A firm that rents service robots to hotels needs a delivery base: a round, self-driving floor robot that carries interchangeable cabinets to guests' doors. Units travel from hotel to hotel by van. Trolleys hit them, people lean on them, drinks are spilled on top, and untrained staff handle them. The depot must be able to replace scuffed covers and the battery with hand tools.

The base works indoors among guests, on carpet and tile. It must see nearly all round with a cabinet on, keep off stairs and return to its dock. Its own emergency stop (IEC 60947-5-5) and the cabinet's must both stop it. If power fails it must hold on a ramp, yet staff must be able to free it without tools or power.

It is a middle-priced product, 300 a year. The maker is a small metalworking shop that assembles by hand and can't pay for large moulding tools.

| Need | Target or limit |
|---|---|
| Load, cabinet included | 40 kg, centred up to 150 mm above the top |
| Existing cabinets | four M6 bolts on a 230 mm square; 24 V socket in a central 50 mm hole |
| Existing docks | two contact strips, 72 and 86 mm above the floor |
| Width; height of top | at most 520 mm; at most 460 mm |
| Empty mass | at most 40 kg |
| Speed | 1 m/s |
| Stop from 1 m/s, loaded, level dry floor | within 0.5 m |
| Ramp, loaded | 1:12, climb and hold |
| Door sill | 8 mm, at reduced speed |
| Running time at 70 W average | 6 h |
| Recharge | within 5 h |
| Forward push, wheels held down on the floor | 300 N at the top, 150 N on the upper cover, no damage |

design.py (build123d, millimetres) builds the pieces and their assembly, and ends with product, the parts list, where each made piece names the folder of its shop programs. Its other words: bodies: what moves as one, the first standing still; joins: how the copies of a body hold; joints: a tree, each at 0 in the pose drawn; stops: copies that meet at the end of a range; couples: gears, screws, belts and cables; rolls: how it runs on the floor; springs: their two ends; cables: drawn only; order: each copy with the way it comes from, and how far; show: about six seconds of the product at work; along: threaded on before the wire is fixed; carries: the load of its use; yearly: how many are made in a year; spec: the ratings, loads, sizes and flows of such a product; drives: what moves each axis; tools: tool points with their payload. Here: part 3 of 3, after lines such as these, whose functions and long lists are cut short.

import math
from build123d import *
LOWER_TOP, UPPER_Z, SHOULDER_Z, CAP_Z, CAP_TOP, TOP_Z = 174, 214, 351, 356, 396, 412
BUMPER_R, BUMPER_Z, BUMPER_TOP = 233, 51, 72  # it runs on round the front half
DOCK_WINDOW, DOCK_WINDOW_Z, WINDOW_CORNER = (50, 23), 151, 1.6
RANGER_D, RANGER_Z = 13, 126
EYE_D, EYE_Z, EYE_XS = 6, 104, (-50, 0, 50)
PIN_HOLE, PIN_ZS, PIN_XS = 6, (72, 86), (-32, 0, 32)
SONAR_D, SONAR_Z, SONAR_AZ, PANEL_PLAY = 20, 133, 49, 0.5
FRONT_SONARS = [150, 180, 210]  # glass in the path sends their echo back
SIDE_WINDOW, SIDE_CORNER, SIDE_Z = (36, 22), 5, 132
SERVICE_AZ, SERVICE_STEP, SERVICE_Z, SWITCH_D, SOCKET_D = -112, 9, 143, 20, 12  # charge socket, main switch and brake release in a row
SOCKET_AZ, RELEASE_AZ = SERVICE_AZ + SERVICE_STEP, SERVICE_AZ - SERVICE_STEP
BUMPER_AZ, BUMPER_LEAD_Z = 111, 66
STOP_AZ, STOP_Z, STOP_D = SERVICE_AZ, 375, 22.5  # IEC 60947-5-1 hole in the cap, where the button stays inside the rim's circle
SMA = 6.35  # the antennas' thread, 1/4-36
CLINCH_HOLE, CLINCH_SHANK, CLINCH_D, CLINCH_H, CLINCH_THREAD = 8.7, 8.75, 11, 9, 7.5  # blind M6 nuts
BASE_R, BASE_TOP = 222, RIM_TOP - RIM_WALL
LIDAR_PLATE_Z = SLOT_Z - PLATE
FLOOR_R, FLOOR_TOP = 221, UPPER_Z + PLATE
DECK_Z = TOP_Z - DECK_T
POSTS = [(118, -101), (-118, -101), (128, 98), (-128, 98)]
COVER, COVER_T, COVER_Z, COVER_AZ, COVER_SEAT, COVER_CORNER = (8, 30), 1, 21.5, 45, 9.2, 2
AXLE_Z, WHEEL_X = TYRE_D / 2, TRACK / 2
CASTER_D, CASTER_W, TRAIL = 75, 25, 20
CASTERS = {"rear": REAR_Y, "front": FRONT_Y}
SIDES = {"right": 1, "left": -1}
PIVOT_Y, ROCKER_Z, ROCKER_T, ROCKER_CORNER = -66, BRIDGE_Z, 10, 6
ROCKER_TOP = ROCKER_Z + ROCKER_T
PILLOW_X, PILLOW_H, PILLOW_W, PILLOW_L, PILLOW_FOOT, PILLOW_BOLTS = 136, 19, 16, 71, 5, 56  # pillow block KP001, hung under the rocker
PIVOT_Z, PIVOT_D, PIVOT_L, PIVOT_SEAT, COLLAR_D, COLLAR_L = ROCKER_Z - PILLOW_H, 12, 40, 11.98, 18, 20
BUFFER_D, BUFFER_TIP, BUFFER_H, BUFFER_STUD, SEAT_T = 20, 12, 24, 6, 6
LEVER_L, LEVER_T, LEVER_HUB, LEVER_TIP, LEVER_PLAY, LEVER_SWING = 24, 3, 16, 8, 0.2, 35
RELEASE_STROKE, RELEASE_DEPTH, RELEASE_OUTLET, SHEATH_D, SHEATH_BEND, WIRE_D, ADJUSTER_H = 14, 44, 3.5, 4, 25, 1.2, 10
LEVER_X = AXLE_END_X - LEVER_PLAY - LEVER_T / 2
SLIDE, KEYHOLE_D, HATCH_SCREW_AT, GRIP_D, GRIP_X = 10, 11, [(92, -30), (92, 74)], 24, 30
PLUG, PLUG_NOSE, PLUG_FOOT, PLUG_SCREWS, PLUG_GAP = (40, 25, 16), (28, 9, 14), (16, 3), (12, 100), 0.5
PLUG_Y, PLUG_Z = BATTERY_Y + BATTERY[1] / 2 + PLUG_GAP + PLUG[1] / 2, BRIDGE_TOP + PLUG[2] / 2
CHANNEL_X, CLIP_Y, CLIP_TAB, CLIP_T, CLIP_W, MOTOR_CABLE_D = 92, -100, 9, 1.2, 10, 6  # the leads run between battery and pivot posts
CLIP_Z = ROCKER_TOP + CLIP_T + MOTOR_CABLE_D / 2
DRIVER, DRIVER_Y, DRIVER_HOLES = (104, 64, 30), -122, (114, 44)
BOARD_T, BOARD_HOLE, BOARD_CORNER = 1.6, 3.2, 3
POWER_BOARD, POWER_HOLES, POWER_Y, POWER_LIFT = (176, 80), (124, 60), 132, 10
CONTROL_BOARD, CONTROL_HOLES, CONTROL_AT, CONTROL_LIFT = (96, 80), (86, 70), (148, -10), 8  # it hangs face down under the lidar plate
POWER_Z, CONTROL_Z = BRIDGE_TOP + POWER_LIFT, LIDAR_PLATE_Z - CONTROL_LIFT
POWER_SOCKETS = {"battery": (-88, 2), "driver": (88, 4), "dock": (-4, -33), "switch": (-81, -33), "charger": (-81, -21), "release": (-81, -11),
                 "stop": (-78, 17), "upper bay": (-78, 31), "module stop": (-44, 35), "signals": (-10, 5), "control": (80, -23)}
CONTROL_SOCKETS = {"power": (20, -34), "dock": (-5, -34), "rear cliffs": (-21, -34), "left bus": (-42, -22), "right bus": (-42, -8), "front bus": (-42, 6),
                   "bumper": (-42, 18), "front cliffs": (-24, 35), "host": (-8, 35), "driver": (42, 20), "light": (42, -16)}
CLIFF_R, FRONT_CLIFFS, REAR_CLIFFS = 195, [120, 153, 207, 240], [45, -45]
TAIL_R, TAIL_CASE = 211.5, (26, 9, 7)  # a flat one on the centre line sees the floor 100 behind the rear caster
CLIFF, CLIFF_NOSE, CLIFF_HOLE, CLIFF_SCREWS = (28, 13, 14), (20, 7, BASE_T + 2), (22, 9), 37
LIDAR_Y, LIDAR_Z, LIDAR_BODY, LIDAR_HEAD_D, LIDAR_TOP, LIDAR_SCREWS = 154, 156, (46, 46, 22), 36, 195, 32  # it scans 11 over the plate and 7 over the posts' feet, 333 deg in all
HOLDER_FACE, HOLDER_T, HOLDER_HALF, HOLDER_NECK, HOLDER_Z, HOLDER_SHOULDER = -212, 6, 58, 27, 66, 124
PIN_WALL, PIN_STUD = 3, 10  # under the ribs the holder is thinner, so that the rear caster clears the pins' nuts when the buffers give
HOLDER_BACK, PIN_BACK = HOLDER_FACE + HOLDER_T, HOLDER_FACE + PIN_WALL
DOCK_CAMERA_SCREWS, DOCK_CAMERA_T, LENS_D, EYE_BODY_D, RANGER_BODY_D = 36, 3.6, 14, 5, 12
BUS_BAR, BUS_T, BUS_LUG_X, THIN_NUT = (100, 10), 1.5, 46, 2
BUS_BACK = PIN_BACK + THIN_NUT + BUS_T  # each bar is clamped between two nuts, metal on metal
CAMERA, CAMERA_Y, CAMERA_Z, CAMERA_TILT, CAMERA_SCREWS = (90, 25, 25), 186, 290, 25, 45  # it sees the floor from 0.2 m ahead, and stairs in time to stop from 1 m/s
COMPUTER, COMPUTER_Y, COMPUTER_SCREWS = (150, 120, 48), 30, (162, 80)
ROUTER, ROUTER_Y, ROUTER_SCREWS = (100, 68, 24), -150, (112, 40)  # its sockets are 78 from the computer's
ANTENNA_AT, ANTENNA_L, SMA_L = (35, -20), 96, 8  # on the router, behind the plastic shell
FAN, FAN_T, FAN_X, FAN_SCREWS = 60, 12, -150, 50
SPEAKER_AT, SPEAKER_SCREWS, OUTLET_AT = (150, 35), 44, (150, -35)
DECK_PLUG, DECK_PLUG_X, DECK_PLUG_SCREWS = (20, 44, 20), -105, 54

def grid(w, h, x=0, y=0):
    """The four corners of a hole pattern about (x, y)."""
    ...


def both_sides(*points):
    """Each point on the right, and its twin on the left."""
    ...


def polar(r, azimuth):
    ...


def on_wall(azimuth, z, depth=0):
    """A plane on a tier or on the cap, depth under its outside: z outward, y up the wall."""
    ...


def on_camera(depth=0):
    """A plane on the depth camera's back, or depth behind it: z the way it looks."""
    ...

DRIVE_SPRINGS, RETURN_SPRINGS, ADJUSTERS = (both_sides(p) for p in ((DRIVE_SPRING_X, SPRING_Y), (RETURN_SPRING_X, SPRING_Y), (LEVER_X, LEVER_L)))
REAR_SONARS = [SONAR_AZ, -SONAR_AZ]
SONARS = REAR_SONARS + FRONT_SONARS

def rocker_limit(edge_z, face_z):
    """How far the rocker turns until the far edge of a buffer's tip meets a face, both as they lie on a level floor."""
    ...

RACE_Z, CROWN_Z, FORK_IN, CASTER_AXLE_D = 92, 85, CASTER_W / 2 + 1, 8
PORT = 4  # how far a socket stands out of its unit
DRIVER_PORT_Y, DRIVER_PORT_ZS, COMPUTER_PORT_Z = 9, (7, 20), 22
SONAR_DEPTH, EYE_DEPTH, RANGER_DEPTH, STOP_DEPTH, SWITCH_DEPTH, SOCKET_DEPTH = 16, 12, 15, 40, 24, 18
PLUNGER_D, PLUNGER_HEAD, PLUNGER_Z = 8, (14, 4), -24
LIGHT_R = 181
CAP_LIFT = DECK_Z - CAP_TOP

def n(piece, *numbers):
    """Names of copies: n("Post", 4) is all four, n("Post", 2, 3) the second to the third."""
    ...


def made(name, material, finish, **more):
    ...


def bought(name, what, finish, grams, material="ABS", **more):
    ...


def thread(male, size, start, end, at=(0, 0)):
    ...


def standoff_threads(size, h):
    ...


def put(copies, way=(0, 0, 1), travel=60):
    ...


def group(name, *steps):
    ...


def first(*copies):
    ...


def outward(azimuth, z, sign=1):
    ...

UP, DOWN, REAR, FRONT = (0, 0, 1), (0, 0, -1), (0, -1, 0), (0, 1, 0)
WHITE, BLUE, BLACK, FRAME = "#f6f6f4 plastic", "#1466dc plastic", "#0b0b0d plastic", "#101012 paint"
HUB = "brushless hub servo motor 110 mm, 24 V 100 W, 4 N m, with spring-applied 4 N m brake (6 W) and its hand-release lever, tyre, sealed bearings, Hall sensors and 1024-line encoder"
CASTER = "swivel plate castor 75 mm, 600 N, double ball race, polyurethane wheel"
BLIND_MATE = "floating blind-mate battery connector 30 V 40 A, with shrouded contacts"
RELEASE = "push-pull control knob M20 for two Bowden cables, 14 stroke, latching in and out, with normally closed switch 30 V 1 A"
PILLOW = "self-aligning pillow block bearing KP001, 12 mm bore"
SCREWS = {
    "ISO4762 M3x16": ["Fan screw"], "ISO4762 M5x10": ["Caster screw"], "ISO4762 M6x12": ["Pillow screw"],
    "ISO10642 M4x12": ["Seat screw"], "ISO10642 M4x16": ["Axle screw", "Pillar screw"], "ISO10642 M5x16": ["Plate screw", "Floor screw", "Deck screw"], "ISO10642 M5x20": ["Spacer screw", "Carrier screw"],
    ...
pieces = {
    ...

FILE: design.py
    **made("Rear shell", "ABS", WHITE), **made("Front shell", "ABS", WHITE), **made("Upper shell", "ABS", WHITE), **made("Shell block", "ABS", WHITE),
    **made("Rim", "ABS", BLUE), **made("Cap", "ABS", BLUE), **made("Light ring", "acrylic", "#14dcf0 plastic"),
    **made("Dock window", "acrylic", BLACK), **made("Camera window", "acrylic", BLACK), **made("Side window", "PC", BLACK),
    **bought("Hub stator", HUB, "blackened steel", 550, "steel"), **bought("Hub winding", HUB, "copper", 145, "copper"), **bought("Hub encoder", HUB, "green plastic", 6, "FR4"),
    **bought("Hub bearing", HUB, "steel", 7, "steel"), **bought("Hub magnets", HUB, "nickel", 80, "steel"), **bought("Hub rotor", HUB, FRAME, 170, "steel"),
    **bought("Hub cover", HUB, FRAME, 44, "aluminium"), **bought("Hub dish", HUB, FRAME, 47, "aluminium"),
    **bought("Hub tyre", HUB, BLACK, 32, "TPU"), **bought("Hub brake", HUB, "blackened steel", 305, "steel"), **bought("Hub lining", HUB, "dark grey plastic", 5, "bakelite"),
    **bought("Brake lever", HUB, "zinc steel", 18, "steel"),
    **bought("Cable adjuster", "Bowden cable adjuster M6 with lock nut", "zinc steel", 5, "steel", threads=[thread(True, 6, 0, -ROCKER_T)]),
    **bought("Pillow block", PILLOW, "zinc steel", 55, "zinc"), **bought("Pillow ring", PILLOW, "steel", 25, "steel"),
    **bought("Buffer", "conical polyurethane buffer 20 x 24, 90 Shore A, with M6 stud", "black rubber", 11, "TPU", threads=[thread(True, 6, 0, -BUFFER_STUD)]),
    **bought("Caster plate", CASTER, "zinc steel", 115, "steel"), **bought("Caster fork", CASTER, "blackened steel", 125, "steel"), **bought("Caster wheel", CASTER, BLACK, 105, "TPU"),
    **bought("Battery", "lithium-ion battery pack 25.2 V 20 Ah, 30 A, with protection board (BMS) and thermistor", "#1b8ad6 plastic", 3700),
    **bought("Battery plug", BLIND_MATE, BLACK, 27), **bought("Battery contact", BLIND_MATE, "brass", 1.5, "brass"),
    **bought("Motor driver", "two-channel hub servo driver 24 V, 10 A peak a channel, CAN, with 12 V logic supply, quick-stop and safe-torque-off inputs", "#26282c paint", 320, "aluminium"),
    **bought("Computer", "fanless industrial computer 12 V 20 W", "#55595f paint", 950, "aluminium"),
    **bought("Router", "Wi-Fi and 4G router 12 V 4 W", "dark grey paint", 210, "steel", threads=[thread(True, SMA, ROUTER[2], ROUTER[2] + SMA_L, p) for p in both_sides(ANTENNA_AT)]),
    **bought("Antenna", "SMA whip antenna for Wi-Fi and 4G, 96 long", BLACK, 9, threads=[thread(False, SMA, 0, SMA_L + 1)]),
    **bought("Deck plug", "16-pole latching harness connector on a mounting foot, 30 V 5 A", "#efe6cf plastic", 15, "PA6"),
    **bought("Module converter", "board-mounted DC-DC converter, 18 to 36 V in, 24 V 2 A out", "dark grey paint", 35, "aluminium"),
    **bought("Fan", "fan 60 x 12, 12 V 1 W", BLACK, 28), **bought("Speaker", "loudspeaker 50 mm, 8 ohm 3 W", "blackened steel", 75, "steel"),
    **bought("Lidar", "planar lidar 360 deg, 25 m, USB 5 V 1.5 W, with JST GH socket", BLACK, 90, threads=[thread(False, 3, 0, 6, p) for p in grid(LIDAR_SCREWS, LIDAR_SCREWS)]),
    **bought("Depth camera", "stereo depth camera, USB 5 V 2 W", "aluminium", 75, "aluminium", threads=[thread(False, 3, 0, 6, (s * CAMERA_SCREWS / 2, 0)) for s in (-1, 1)]),
    **bought("Dock camera", "infrared camera module, USB 5 V 0.7 W, with JST GH socket", BLACK, 10),
    **bought("Sonar", "ultrasonic range sensor M20, 5 V, RS485", WHITE, 12, threads=[thread(True, 20, -1, -12)]),
    **bought("Panel nut", "panel nut M20 x 1", BLACK, 1, threads=[thread(False, 20, 0, 4)]),
    **bought("Dock ranger", "ultrasonic range sensor 12 mm, 5 V", "#4a4a4e plastic", 5),
    **bought("Dock receiver", "infrared receiver 38 kHz in a 5 mm sleeve, 3.3 V", BLACK, 0.6),

    **bought("Dock emitter", "infrared emitter 940 nm in a 5 mm sleeve, 20 mA", "#55555a plastic", 0.8),
    **bought("Side sensor", "time-of-flight range sensor 5 V, RS485", BLACK, 4), **bought("Cliff sensor", "time-of-flight floor sensor 5 V, 2 to 30 cm, 3.3 V pulse output, with slanted window", BLACK, 6),
    **bought("Tail sensor", "flat time-of-flight floor sensor 5 V, 2 to 30 cm, 3.3 V pulse output, with slanted window and side leads", BLACK, 4),
    **bought("Charging pin", "spring-loaded contact pin 5 A with M4 stud", "nickel", 4, "brass", threads=[thread(True, 4, -2, -PIN_STUD)]),
    **bought("Bumper", "self-adhesive rubber safety edge 21 x 8, 720 long, normally closed switch 24 V 0.5 A", BLUE, 110, "rubber EPDM"),
    **bought("Stop button", "emergency stop button 22 mm, twist to release, two normally closed contacts 24 V 3 A", "#d21f1f plastic", 40, threads=[thread(True, 22, -1, -14)]),
    **bought("Button nut", "panel nut M22 x 1.5", BLACK, 3, threads=[thread(False, 22, 0, 5)]),
    **bought("Main switch", "round rocker switch M20, 30 V 10 A", BLACK, 8, threads=[thread(True, 20, -1, -12)]),
    **bought("Charge socket", "DC charging socket 12 mm, 30 V 7 A", "nickel", 10, "brass", threads=[thread(True, 12, -1, -11)]),
    **bought("Release barrel", RELEASE, BLACK, 20, "PA6-GF30", threads=[thread(True, 20, -1, -14)]), **bought("Release knob", RELEASE, "#e0b818 plastic", 7, "PA6-GF30"),
    **bought("Socket nut", "panel nut M12 x 1", "nickel", 2, "brass", threads=[thread(False, 12, 0, 3)]),
    **bought("Module connector", "flanged 12-pole socket IP67, 24 V 5 A, with two shorting contacts that close both stop loops while no plug is in", BLACK, 55),
    **bought("Connector cap", "rubber sealing cap for the module socket", "black rubber", 5, "rubber EPDM"),
    **bought("Deck seal", "self-adhesive closed-cell EPDM foam strip 5 x 3, 1100 long", "black rubber", 3, "foam"),
    **bought("Deck nut", "blind self-clinching nut M6", "zinc steel", 5, "steel", threads=[thread(False, 6, -1.4, CLINCH_THREAD)]),
    **bought("Limiter", "flanged compression limiter for M4, 6 x 2.6, flange 12", "zinc steel", 1, "steel"),
    **bought("Light strip", "self-adhesive side-emitting LED strip 5 V 3 W", "white plastic", 40, "silicone"),
    **bought("Cable clip", "nylon P-clip for 6 mm cable", BLACK, 0.6, "PA6"),
    **bought("Short standoff", "hex standoff M3 x 8, male-female", "brass", 1.7, "brass", threads=standoff_threads(3, CONTROL_LIFT)),
    **bought("Long standoff", "hex standoff M3 x 10, male-female", "brass", 2.1, "brass", threads=standoff_threads(3, POWER_LIFT)),
    **bought("Cap standoff", "hex standoff M4 x 10, 8 across flats, male-female", "brass", 4, "brass", threads=standoff_threads(4, CAP_LIFT)),
    **{name: {"bought": what} for what, names in SCREWS.items() for name in names}}

NOSE_DOWN, NOSE_UP = -rocker_limit(BASE_TOP + BUFFER_H, ROCKER_Z - SEAT_T), rocker_limit(ROCKER_TOP + BUFFER_H, LIDAR_PLATE_Z - BUFFER_H)
RELEASE_UNIT = ["Release knob-1", "Release barrel-1"]
bodies = {"frame": ["Base plate-1"], "knob": ["Release knob-1"],
          "rocker": ["Rocker plate-1", "Caster plate-1", *n("Caster screw", 4), *n("Pillow block", 2), *n("Pillow screw", 4), *n("Wheel carrier", 2), *n("Carrier screw", 8),
                     *n("Axle cap", 2), *n("Axle screw", 8), "Motor driver-1", *n("Driver screw", 4), *n("Cable clip", 2), *n("Clip screw", 2),
                     *n("Buffer", 3, 4), *n("Spring seat", 2), *n("Seat screw", 2), *n("Cable adjuster", 2)]}
joints = [{"name": "rocker", "type": "hinge", "on": "frame", "moves": "rocker", "at": [PILLOW_X, PIVOT_Y, PIVOT_Z], "axis": [1, 0, 0],
           "range": [NOSE_DOWN, NOSE_UP], "holds_by": "load"},  # the floor sets it
          {"name": "release", "type": "slide", "on": "frame", "moves": "knob", "at": list(on_wall(RELEASE_AZ, SERVICE_Z).origin), "axis": outward(RELEASE_AZ, SERVICE_Z),
           "range": [0, RELEASE_STROKE], "holds_by": RELEASE_UNIT}]
stops = [{"joint": "rocker", "at": NOSE_UP, "between": ["Buffer-3", "Buffer-5"]}, {"joint": "rocker", "at": NOSE_DOWN, "between": ["Spring seat-1", "Buffer-1"]},
         *[{"joint": "release", "at": at, "between": RELEASE_UNIT} for at in (0, RELEASE_STROKE)]]
springs = [{"copy": f"{name}-{k}", "from": ["frame", [*p, fixed]], "to": ["rocker", [*p, moving]]}
           for name, points, fixed, moving in (("Drive spring", DRIVE_SPRINGS, LIDAR_PLATE_Z, ROCKER_TOP), ("Return spring", RETURN_SPRINGS, BASE_TOP, ROCKER_Z))
           for k, p in enumerate(points, 1)]
drives, couples, rocker_steps = [], [], []
for k, (side, s) in enumerate(SIDES.items(), 1):
    wheel, lever, outer = f"{side} wheel", f"Brake lever-{k}", (s, 0, 0)
    fixed = [f"Hub stator-{k}", f"Hub encoder-{k}", f"Hub brake-{k}", f"Hub winding-{k}"]
    turning = [f"Hub rotor-{k}", f"Hub cover-{k}", f"Hub dish-{k}", f"Hub tyre-{k}", f"Hub magnets-{k}", f"Hub lining-{k}", *n("Hub bearing", 2 * k - 1, 2 * k)]
    bodies["rocker"] += fixed
    bodies[wheel], bodies[f"{side} lever"] = turning, [lever]
    joints += [{"name": f"{side} drive", "type": "hinge", "on": "rocker", "moves": wheel, "at": [s * WHEEL_X, 0, AXLE_Z], "axis": [1, 0, 0]},
               {"name": f"{side} release", "type": "hinge", "on": "rocker", "moves": f"{side} lever", "at": [s * LEVER_X, 0, AXLE_Z], "axis": [1, 0, 0], "range": [0, LEVER_SWING]}]
    drives += [{"joint": f"{side} drive", "by": [f"Hub stator-{k}", f"Hub rotor-{k}"], "rated": 4, "peak": 8, "speed": 1040, "brake": True}]  # 1 m/s
    couples += [{"follows": f"{side} release", "drive": "release", "ratio": LEVER_SWING / RELEASE_STROKE, "cable": True}]
    rocker_steps += [group(f"{side} drive", first(f"Wheel carrier-{k}"), put([*fixed, *turning, lever], DOWN, 130), put(f"Axle cap-{k}", DOWN), put(n("Axle screw", 4 * k - 3, 4 * k), DOWN)),
                     put(f"@{side} drive", DOWN),
                     group(f"{side} pivot", first(f"Pivot post-{k}"), put(f"Pivot pin-{k}", outer), put([f"Pillow block-{k}", f"Pillow ring-{k}"], outer)),
                     put(f"@{side} pivot", DOWN, 180)]
for k, ((name, y), body) in enumerate(zip(CASTERS.items(), ("rocker", "frame")), 1):
    bodies[f"{name} fork"], bodies[f"{name} caster wheel"] = [f"Caster fork-{k}"], [f"Caster wheel-{k}"]
    joints += [{"name": f"{name} swivel", "type": "hinge", "on": body, "moves": f"{name} fork", "at": [0, y, RACE_Z], "axis": UP},
               {"name": f"{name} roll", "type": "hinge", "on": f"{name} fork", "moves": f"{name} caster wheel", "at": [0, y - TRAIL, CASTER_D / 2], "axis": [1, 0, 0]}]

DOCK_SENSORS = [*n("Dock receiver", 2), "Dock emitter-1", "Dock ranger-1"]
joins = [
    ["Base plate-1", "Caster bridge-1", "weld"],  # MIG fillets outside the legs
    *[[c, p, "press"] for c, p in zip(n("Pivot pin", 2), n("Pivot post", 2))],
    *[[c, "Battery tray-1", "glue"] for c in n("Battery mat", 2)],  # self-adhesive
    *[[c, p, "glue"] for c, p in zip(n("Post cover", 4), n("Post", 4))],
    *[[b, "Rear shell-1" if k < 4 else "Front shell-1", "glue"] for k, b in enumerate(n("Shell block", 8))],  # solvent cement
    *[[i, b, "press"] for i, b in zip(n("Block insert", 8), n("Shell block", 8))],  # heat-set: the insert is drawn at its hole's size, without the knurl that melts in
    ["Dock window-1", "Rear shell-1", "glue"], ["Camera window-1", "Upper shell-1", "glue"], ["Bumper-1", "Front shell-1", "glue"],  # adhesive tape
    *[[w, "Rear shell-1", "glue"] for w in n("Side window", 2)], *[[c, w, "glue"] for c, w in zip(n("Side sensor", 2), n("Side window", 2))],
    *[[c, "Dock holder-1", "glue"] for c in DOCK_SENSORS],
    ["Module converter-1", "Power board-1", "glue"],  # its pins are soldered in
    *[[c, "Deck-1", "press"] for c in n("Deck nut", 4)],  # self-clinching: the sheet flows into an undercut
    ["Deck seal-1", "Deck-1", "glue"], ["Connector cap-1", "Module connector-1", "press"],
    ["Light ring-1", "Cap-1", "glue"], ["Light strip-1", "Cap-1", "glue"]]


def shell_steps(k, sonars):
    """Blocks and sonars go into lower shell k, 0 at the rear and 1 at the front."""
    return [put(n("Shell block", 4 * k + 1, 4 * k + 4), DOWN), put(n("Block insert", 4 * k + 1, 4 * k + 4), DOWN),
            *[put(f"{part}-{SONARS.index(a) + 1}", outward(a, SONAR_Z, way)) for a in sonars for part, way in (("Sonar", 1), ("Panel nut", -1))]]


def caster_steps(k):
    return [put([f"Caster {part}-{k}" for part in ("plate", "fork", "wheel")], DOWN, 110), put(n("Caster screw", 4 * k - 3, 4 * k), DOWN)]


LOOK = on_camera().z_dir
order = [
    first("Base plate-1"), put("Caster bridge-1"), *caster_steps(2),
    put([*n("Buffer", 2), *n("Cliff sensor", 6), "Tail sensor-1"]), put(n("Cliff screw", 14) + n("Return spring", 2)),
    group("rocker", first("Rocker plate-1"), *caster_steps(1), put(n("Spring seat", 2), DOWN), put(n("Seat screw", 2), DOWN), *rocker_steps,
          put(n("Carrier screw", 8)), put(n("Pillow screw", 4), DOWN),
          put(["Motor driver-1", *n("Cable clip", 2), *n("Buffer", 3, 4), *n("Cable adjuster", 2)]), put(n("Driver screw", 4) + n("Clip screw", 2))),
    put("@rocker", UP, 130), put(n("Lower spacer", 4)), put(n("Spacer screw", 8), DOWN),  # nose up, so that the return springs are slack
    put(["Battery plug-1", *n("Battery contact", 2)]), put(n("Plug screw", 2)), put(n("Long standoff", 4)), group("power", first("Power board-1"), put("Module converter-1")), put("@power"), put(n("Board screw", 4)),
    group("dock", first("Dock holder-1"), put(n("Charging pin", 6) + DOCK_SENSORS, REAR), put(n("Stud nut", 6), FRONT), put(n("Bus bar", 2), FRONT), put(n("Pin nut", 6), FRONT),
          put("Dock camera-1", FRONT), put(n("Dock camera screw", 2), FRONT)),
    group("lidar", first("Lidar stand-1"), put("Lidar-1"), put(n("Lidar screw", 4), DOWN)),
    group("lid", first("Lidar plate-1"), put(n("Post", 4)), put(n("Post nut", 4), DOWN), put("@lidar", DOWN), put(n("Stand screw", 4), DOWN),
          put(n("Short standoff", 4), DOWN), put("Control board-1", DOWN), put(n("Board screw", 5, 8), DOWN),
          put(n("Buffer", 5, 6), DOWN), put("@dock", DOWN), put(n("Holder screw", 2), DOWN)),
    put(n("Drive spring", 2)), put("@lid", UP, 130), put(n("Plate screw", 8)),  # the lid's own weight all but closes the drive springs
    group("floor", first("Floor plate-1"), put(n("Upper spacer", 4) + n("Shell pillar", 4)), put(n("Floor screw", 4) + n("Pillar screw", 4), DOWN)),
    put("@floor"), put(n("Post nut", 5, 8)),
    put(["Computer-1", "Router-1", "Fan-1", "Speaker-1", "Deck plug-1"], UP, 200),
    put(n("Unit screw", 8) + n("Fan screw", 4) + n("Speaker screw", 4) + n("Plug screw", 3, 4) + n("Antenna", 2)),
    group("camera", first("Camera bracket-1"), put("Depth camera-1", LOOK), put(n("Camera screw", 2), -LOOK)),
    put("@camera", UP, 120), put(n("Bracket screw", 2)),
    put(n("Post cover", 4), (*polar(1, COVER_AZ), 0), 20),  # once the leads are drawn through the posts
    put("Rim-1", REAR, 240), put("Rim-2", FRONT, 240),
    group("front shell", first("Front shell-1"), *shell_steps(1, FRONT_SONARS), put("Bumper-1", FRONT, 240),
          *[step for part, its_nut, a in (("Main switch-1", "Panel nut-6", SERVICE_AZ), ("Charge socket-1", "Socket nut-1", SOCKET_AZ), (RELEASE_UNIT, "Panel nut-7", RELEASE_AZ))
            for step in (put(part, outward(a, SERVICE_Z)), put(its_nut, outward(a, SERVICE_Z, -1)))]),
    put("@front shell", FRONT, 260),  # its leads are plugged in while it stands off; the brake cables are then hooked in from behind and below
    group("rear shell", first("Rear shell-1"), *shell_steps(0, REAR_SONARS), put("Dock window-1", FRONT),
          *[put(f"{part}-{k}", outward(a, SIDE_Z, -1)) for part in ("Side window", "Side sensor") for k, a in ((1, 90), (2, -90))]),
    put("@rear shell", REAR, 260), put(n("Shell screw", 8), DOWN),  # its two leads are plugged in while it stands 150 off
    group("upper shell", first("Upper shell-1"), put("Camera window-1", REAR)),
    put("@upper shell", UP, 200), put(n("Limiter", 4)), put(n("Upper shell screw", 4)),
    group("cap", first("Cap-1"), put("Stop button-1", outward(STOP_AZ, STOP_Z)), put("Button nut-1", outward(STOP_AZ, STOP_Z, -1)), put("Light strip-1"), put("Light ring-1")),
    group("connector", first("Module connector-1"), put(["Connector seal-1", "Connector cap-1"])),
    group("deck", first("Deck-1"), put(n("Deck nut", 4) + n("Cap standoff", 4), DOWN), put("@connector", DOWN), put(n("Connector screw", 4), DOWN),
          put("Deck seal-1", DOWN), put("@cap", DOWN), put(n("Limiter", 5, 8), DOWN), put(n("Cap screw", 4), DOWN)),
    put("@deck", UP, 70), put(n("Deck screw", 4)),  # its leads are plugged in while it is held 150 up
    group("battery", first("Battery hatch-1"), put("Battery tray-1"), put(n("Battery mat", 2)), put("Battery-1"), put(n("Battery strap", 2), UP, 120), put(n("Strap screw", 4))),
    put(n("Hatch screw", 4), DOWN), {"put": ["@battery"], "path": [[0, -SLIDE, 0], [0, 0, -170]]}]


def lead(d, *corners, finish="black rubber", rocker=None, bend=8):
    """A cable along straight runs between its corners, bent round at a radius of 3.5 diameters or more. From corner number rocker on, the rocker carries it."""
    points = [Vector(*p) for p in corners]
    ways = [(b - a).normalized() for a, b in zip(points, points[1:])]
    through = [(0, points[0], ways[0])]
    for k, (p, before, after) in enumerate(zip(points[1:], ways, ways[1:]), 1):
        reach = max(3.5 * d, bend) * math.tan(math.radians(before.get_angle(after)) / 2)
        through += [(k, p - before * reach, before), (k, p + after * reach, after)]
    through += [(len(ways), points[-1], ways[-1])]
    return {"d": d, "finish": finish,
            "through": [["frame" if rocker is None or k < rocker else "rocker", [round(v, 2) for v in p], [round(v, 3) for v in way]] for k, p, way in through]}


def cores(d, step, colours, *corners):
    """Single cores side by side, one step apart."""
    return [lead(d, *[Vector(*p) + Vector(*step) * (k - (len(colours) - 1) / 2) for p in corners], finish=colour) for k, colour in enumerate(colours)]


PLUG_H, BOARD_PLUG_Z = 10, 4


def from_power(name, z, dx=0):
    """Up from a socket of the power board to height z."""
    x, y = POWER_SOCKETS[name]
    return (x + dx, y + POWER_Y, POWER_Z + BOARD_T + PLUG_H), (x + dx, y + POWER_Y, z)


def from_power_end(name, run):
    """Sideways from a socket on an end of the power board."""
    x, y = POWER_SOCKETS[name]
    return [(x + math.copysign(1, x) * dx, y + POWER_Y, POWER_Z + BOARD_T + BOARD_PLUG_Z) for dx in (-2 * PORT, run)]


def from_control(name, z, dx=0):
    """Down from a socket of the control board to height z."""
    x, y = CONTROL_AT[0] - CONTROL_SOCKETS[name][0] + dx, CONTROL_AT[1] + CONTROL_SOCKETS[name][1]
    return (x, y, CONTROL_Z - BOARD_T - PLUG_H), (x, y, z)


def into_driver(s, sy, row, x=CHANNEL_X):
    """From the channel on side s into a socket of the motor driver."""
    y, z = DRIVER_Y + sy * DRIVER_PORT_Y, ROCKER_TOP + DRIVER_PORT_ZS[row]
    return (s * x, y, z if row else CLIP_Z), (s * (DRIVER[0] / 2 + PORT), y, z)


def bowden(side, rise, *corners):
    """The sheath from the release barrel to an adjuster on the rocker, and its wire from the knob to that brake's lever."""
    x, z, outlet = SIDES[side] * LEVER_X, ROCKER_TOP + ADJUSTER_H, from_wall(RELEASE_AZ, SERVICE_Z, RELEASE_DEPTH, 28, 0, rise)
    sheath = lead(SHEATH_D, *outlet, *corners, (x, LEVER_L + SHEATH_BEND, z + SHEATH_BEND), bend=SHEATH_BEND)
    sheath["through"] += [["rocker", [x, LEVER_L, z], DOWN]]  # the last bow follows the rocker
    knob = ["knob", from_wall(RELEASE_AZ, SERVICE_Z, -PLUNGER_Z, 0, 0, rise)[0], outward(RELEASE_AZ, SERVICE_Z, -1)]
    return sheath, {"d": WIRE_D, "finish": "steel", "through": [knob, *sheath["through"], [f"{side} lever", [x, LEVER_L, AXLE_Z + LEVER_TIP / 2], DOWN]]}


def from_cliff(azimuth, z, turn=0):
    x, y = polar(CLIFF_R, azimuth + turn)
    return (x, y, BASE_TOP + CLIFF[2]), (x, y, z)


def from_computer(x, sy, run):
    y, z = COMPUTER_Y + sy * (COMPUTER[1] / 2 + PORT), FLOOR_TOP + COMPUTER_PORT_Z
    return (x, y, z), (x, y + sy * run, z)


def from_wall(azimuth, z, depth, run, sideways=0, rise=0):
    return [tuple(on_wall(azimuth, z, d).from_local_coords((sideways, rise, 0))) for d in (depth, depth + run)]


def up_post(k, low, high, dx=0, dy=0):
    x, y = POSTS[k]
    return (x + dx, y + dy, low), (x + dx, y + dy, high)


def from_module(dx, dy, z):
    return (dx, dy, DECK_Z - 24), (dx, dy, z)


def from_router(x, run):
    y, z = ROUTER_Y + ROUTER[1] / 2 + PORT, FLOOR_TOP + ROUTER[2] / 2
    return (x, y, z), (x, y + run, z)


def into_deck_plug(dx, sy, dz=0):
    return [(DECK_PLUG_X + dx, sy * (DECK_PLUG[1] / 2 + run), DECK_PLUG_Z + dz) for run in (36, 0)]


def deck_loop(x, y, z):
    """Up from (x, y, z) and round the service loop that lets the deck lift off by 150."""
    return (x, y, z), (x, y, 290), (x, y + 110, 305), (x, y + 110, 340), (x, y - 10, 345)


def shell_loop(s):
    """Round the service loop that lets the rear shell stand off by 150, and into its sonar on side s."""
    return (s * 198, -58, 132), (s * 196, -66, 76), (s * 174, -108, 76), (s * 170, -116, 106), *back(from_wall(s * SONAR_AZ, SONAR_Z, SONAR_DEPTH, 14, 0, -5))


def back(points):
    return list(points)[::-1]


# Rails
#   battery, 25.2 V, 30 A: pack -> blind-mate plug -> power board (30 A fuse, gauge shunt)
#   motors, 25.2 V, 20 A peak: precharge, then the contactor on the power board -> motor driver -> each hub motor (phases, Hall sensors, encoder and brake in one cable)
#   brakes, 25.2 V, 2 A fuse: power board -> signal lead -> through the driver's terminals to both brake coils. They grip whenever the current fails;
#     the release knob frees them by cable, with or without the pack
#   switched, 25.2 V, 7 A fuse: through the main switch to the converters for 12 V, 12 V control and 5 V, and through a 3 A fuse to the module's
#   module, 24 V, 2 A from a converter of its own, at any charge of the pack: power board -> deck plug -> module connector
#   charge, 29.4 V: charging pins (7 A, 10 A fuse) or charge socket (5 A, 7 A fuse) -> a diode each on the power board -> battery. Docked, the robot itself takes 1.5 A
#   12 V, 5 A, loaded with 2.8 A at most: power board -> deck plug -> computer, and on to router and fan.
#     The computer's USB feeds lidar and both cameras, its audio output the speaker
#   12 V control, 1 A from a converter of its own, loaded with 0.25 A: power board -> contactor coil, stop loops, the driver's logic and encoders
#   5 V, 3 A: power board -> control board (3.3 V) -> light strip, sonars and side sensors (RS485), cliff and tail sensors, dock receivers, emitter and ranger
#   stop, two normally closed loops, each through the stop button and the module connector. The first also passes the release knob's switch, and after 1 s
#     drops the contactor and the brakes. The second is fed from the first's end, so it opens with any of them: the driver at once ramps down at 1.5 m/s2,
#     with its rated torque at most, and has its torque cut after 1 s. The control board reads both, and the motor rail
#   bumper, normally closed: an input of the control board, which stops and then only allows reverse. It is the last guard, after lidar, camera and sonars
#   data: computer -> control board (RS-232) -> motor driver (CAN); computer -> router and module connector
RED, RETURN, YELLOW, GREY, DATA = "#c0281e plastic", "black rubber", "#e0b818 plastic", "grey plastic", "#2a5fc8 plastic"
DOCK_LEADS = [(x, HOLDER_FACE + EYE_DEPTH, EYE_Z) for x in EYE_XS] + [(0, HOLDER_FACE + RANGER_DEPTH, RANGER_Z)]
DOCK_LEAD_ZS = (134, 131.5, 129, 139)
DECK_PLUG_Z, DECK_PLUG_TOP = FLOOR_TOP + 13, FLOOR_TOP + DECK_PLUG[2]
TAIL_LEAD_Z = BASE_TOP + 5.5
cables = [
    lead(7, (-PLUG[0] / 2, PLUG_Y, PLUG_Z), (-114, PLUG_Y + 4, PLUG_Z), *back(from_power_end("battery", 26)), finish=RED),
    # three leads reach the rocker; each hangs in a bow that takes up its 5 of swing
    lead(7, *from_power_end("driver", 26), (114, 98, 122), (CHANNEL_X, 66, 114), (CHANNEL_X, 30, 108), (CHANNEL_X, -24, 130), *into_driver(1, 1, 1), finish=RED, rocker=6),
    lead(4, *from_power("signals", 146), (-96, 62, 146), (-96, 24, 116), (-CHANNEL_X, -24, 130), *into_driver(-1, 1, 1), finish=YELLOW, rocker=5),
    lead(3, *from_control("driver", 134), (CHANNEL_X + 5, -44, 142), (CHANNEL_X + 5, -90, 142), *into_driver(1, -1, 1, 100), finish=DATA, rocker=4),
    *[lead(MOTOR_CABLE_D, (s * (LEVER_X - LEVER_T / 2), 0, AXLE_Z), (s * 102, 0, AXLE_Z), (s * CHANNEL_X, -22, CLIP_Z), *into_driver(s, -1, 0), rocker=0) for s in SIDES.values()],
    *bowden("right", -RELEASE_OUTLET, (-60, 77, 134), (LEVER_X, 77, 145)), *bowden("left", RELEASE_OUTLET),
    *[lead(3, (-BUS_LUG_X, BUS_BACK, z), (-BUS_LUG_X, y, z), (-60 - 4 * k, y + 4, 110), (-62 - 4 * k, -178, top), (-86, -130, top), (-86, 70, top), *back(from_power("dock", top, 4 * k - 2)), finish=colour)
      for k, (z, y, top, colour) in enumerate(zip(PIN_ZS, (-184, -190), (152, 156), (RETURN, RED)))],
    lead(5, *from_power("control", 143), (88, 72, 155), (110, 36, 134), (116, 4, 131), *back(from_control("power", 131)), finish=GREY),
    # the front shell's leads
    lead(4, *from_power("charger", 161), (-110, 70, 161), (-168, 70, 161), *back(from_wall(SOCKET_AZ, SERVICE_Z, SOCKET_DEPTH, 18)), finish=RED),
    lead(4, *from_power("switch", 155), (-104, 74, 155), (-140, 73, 155), *back(from_wall(SERVICE_AZ, SERVICE_Z, SWITCH_DEPTH, 14)), finish=RED),
    lead(3, *from_power("release", 140), (-110, 92, 138), *back(from_wall(RELEASE_AZ, SERVICE_Z, RELEASE_DEPTH, 14, -6)), finish=YELLOW),
    *cores(1.6, (1.5, 1.5, 1), (YELLOW, RETURN), *from_control("bumper", 126), (*polar(205, BUMPER_AZ), 126), *back(from_wall(BUMPER_AZ, BUMPER_LEAD_Z, 0, 19))),
    lead(2.5, *from_control("front bus", 136), (180, 10, 136), (178, 104, 140), (116, 120, 134), *back(from_wall(FRONT_SONARS[0], SONAR_Z, SONAR_DEPTH, 22, -4)), finish=GREY),
    *[lead(2.5, *from_wall(a, SONAR_Z, SONAR_DEPTH, 20, 4), *back(from_wall(b, SONAR_Z, SONAR_DEPTH, 20, -4)), finish=GREY) for a, b in zip(FRONT_SONARS, FRONT_SONARS[1:])],
    # the rear shell's leads: sonar, then side sensor
    lead(2.5, *from_control("right bus", 132), *shell_loop(1), finish=GREY),
    lead(2.5, *from_control("left bus", 138), (166, -106, 156), (100, -140, 164), (-100, -140, 164), (-166, -106, 156), (-190, -62, 156), *shell_loop(-1), finish=GREY),
    *[lead(2.5, *from_wall(s * SONAR_AZ, SONAR_Z, SONAR_DEPTH, 18, 4 * s, 3), (*polar(212, s * 70), SONAR_Z), (s * 202, 0, SIDE_Z), (s * 214.6, 0, SIDE_Z), finish=GREY) for s in SIDES.values()],
    # cliff sensors: one loom at each end, from sensor to sensor
    lead(2.5, *from_control("front cliffs", 134), *back(from_cliff(FRONT_CLIFFS[0], 134, -2)), finish=GREY),
    *[lead(2.5, *from_cliff(a, 96, 2), *[(*polar(211, a + (b - a) * t), 96) for t in (1 / 3, 2 / 3)], *back(from_cliff(b, 96, -2)), finish=GREY) for a, b in zip(FRONT_CLIFFS, FRONT_CLIFFS[1:])],
    lead(2.5, *from_control("rear cliffs", 128), (176, -84, 124), (170, -100, 86), *back(from_cliff(REAR_CLIFFS[0], 86, 2)), finish=GREY),
    *[lead(2.5, (s * TAIL_CASE[0] / 2, -TAIL_R, TAIL_LEAD_Z), (s * 42, -TAIL_R, TAIL_LEAD_Z), (s * 66, -180, TAIL_LEAD_Z), (s * 96, -144, 84),
           *back(from_cliff(a, 86, -2 * s)), finish=GREY) for s, a in zip(SIDES.values(), REAR_CLIFFS)],
    # the dock's sensors
    *[lead(2, p, *[(p[0], y, p[2]), (p[0] + 6, y, z - 4)][:1 + (p[2] < RANGER_Z)], (p[0] + 10, -174, z), (68, -172, z), (134, -124, z + 6), (164, -96, z + 6), (162, -72, z),
           *back(from_control("dock", z, 2.5 * k - 3.75)), finish=GREY) for k, (p, y, z) in enumerate(zip(DOCK_LEADS, (-191, -191, -191, -187), DOCK_LEAD_ZS))],
    # up the front left post: 12 V with the module's supply, and the stop loops of button and module
    lead(5, *from_power("upper bay", 148), (-112, 146, 143), *up_post(3, 142, 254, 2.1), *into_deck_plug(5, 1), finish=RED),
    lead(3, *from_power("stop", 141), (-108, 124, 133), *up_post(3, 134, 261, -2, -2), *into_deck_plug(-2, 1, 3), finish=YELLOW),
    lead(3, *from_power("module stop", 154), (-112, 158, 152), *up_post(3, 146, 272, -2, 2), *into_deck_plug(-7, 1, 3), finish=YELLOW),
    # up the rear right post: light and dock camera
    lead(3, *from_control("light", 138), (134, -26, 140), (134, -80, 142), *up_post(0, 142, 284, 0, 2), (-80, -86, 284), *into_deck_plug(-5, -1), finish=GREY),
    lead(3.5, (0, HOLDER_BACK + DOCK_CAMERA_T, DOCK_WINDOW_Z), (0, -172, DOCK_WINDOW_Z), (70, -168, DOCK_WINDOW_Z), *up_post(0, 147, 262, 0, -2), *back(from_computer(40, -1, 38)), finish=DATA),
    # up the front right post: lidar and control board
    lead(3.5, (0, LIDAR_Y - LIDAR_BODY[1] / 2 - PORT, LIDAR_Z + 8), (0, 98, LIDAR_Z + 8), (70, 98, 156), (100, 98, 146), *up_post(2, 146, 258, -2), (86, 104, 258), (82, 132, 246),
         *back(from_computer(60, 1, 38)), finish=DATA),
    lead(3.5, *from_control("host", 135), (170, 40, 136), (167, 72, 137), *up_post(2, 140, 280, 2), (70, 104, 280), *back(from_computer(20, 1, 38)), finish=DATA),
    # upper bay
    lead(4, *back(into_deck_plug(5, -1)), *back(from_computer(-40, -1, 24)), finish=RED),
    lead(4, *[tuple(on_camera().from_local_coords((-CAMERA[0] / 2 - dx, 0, 10))) for dx in (0, 34)], (-76, 152, 266), *back(from_computer(-20, 1, 42)), finish=DATA),
    *[lead(3, *from_computer(x, -1, 30), *back(from_router(x, 30)), finish=colour) for x, colour in ((-20, RED), (20, DATA))],
    *cores(1.4, (1, 0, 2), (RED, RETURN), *from_computer(-60, 1, 22), (-100, 96, FLOOR_TOP + 4), (FAN_X, 58, FLOOR_TOP + 6), (FAN_X, FAN / 2, FLOOR_TOP + 6)),
    *cores(1.4, (0, 1.2, 1.2), (GREY, RETURN), *from_computer(60, -1, 22), (100, -40, 245), (104, SPEAKER_AT[1], FLOOR_TOP + 19), (SPEAKER_AT[0] - 18, SPEAKER_AT[1], FLOOR_TOP + 19)),
    # the deck's leads
    lead(3, *deck_loop(DECK_PLUG_X - 7, -10, DECK_PLUG_TOP), (-140, -16, 356), *back(from_wall(STOP_AZ, STOP_Z, STOP_DEPTH, 24)), finish=YELLOW),
    lead(3, *deck_loop(DECK_PLUG_X + 2, -16, DECK_PLUG_TOP), *back(from_module(0, -8, 345)), finish=YELLOW),
    lead(4, *deck_loop(DECK_PLUG_X + 7, -10, DECK_PLUG_TOP), *back(from_module(-6, 0, 345)), finish=RED),
    lead(3, *deck_loop(DECK_PLUG_X - 2.5, -16, DECK_PLUG_TOP), (-120, -50, 370), (-120, -50, CAP_TOP + 4), (*polar(LIGHT_R - 2, -67), CAP_TOP + 4), finish=GREY),
    lead(3, from_computer(0, -1, 38)[0], *deck_loop(*from_computer(0, -1, 38)[1]), (26, -76, 352), *back(from_module(6, 0, 356)), finish=DATA)]

product = {
    "name": "Hotel delivery robot base", "yearly": 300,
    "pieces": pieces, "bodies": bodies, "joins": joins, "joints": joints, "stops": stops, "springs": springs, "couples": couples, "drives": drives,
    "rolls": {"along": FRONT, "wheels": [[f"{side} drive", f"Hub tyre-{k}"] for k, side in enumerate(SIDES, 1)] + [[f"{name} roll", f"Caster wheel-{k}"] for k, name in enumerate(CASTERS, 1)]},
    "tools": [{"on": "Deck-1", "at": [0, 0, TOP_Z + 150], "payload_kg": 40}],  # the highest that the centre of a 40 kg module may lie
    "carries": [{"on": ["Deck-1"], "newtons": 400}],
    "cables": cables, "order": order,
    "show": [{"light": True, "move": {"roll": 800}, "seconds": 2.2}, {"move": {"roll": 700, "rear swivel": 180, "front swivel": 180}, "seconds": 0.8},
             {"move": {"roll": -100}, "seconds": 2.5}, {"move": {"roll": 0, "rear swivel": 0, "front swivel": 0}, "seconds": 0.8}],
    "spec": {"grams": 35000, "size": [2 * BUMPER_R, None, TOP_Z], "volts": 24, "watts": 70, "run_hours": 6,
             "loads": [{"on": "Deck-1", "newtons": 300, "way": FRONT}, {"on": "Upper shell-1", "newtons": 150, "way": FRONT, "at": list(on_wall(0, (UPPER_Z + SHOULDER_Z) / 2).origin)},
                       *[{"joint": f"{side} drive", "newton_metres": 8} for side in SIDES]]}}
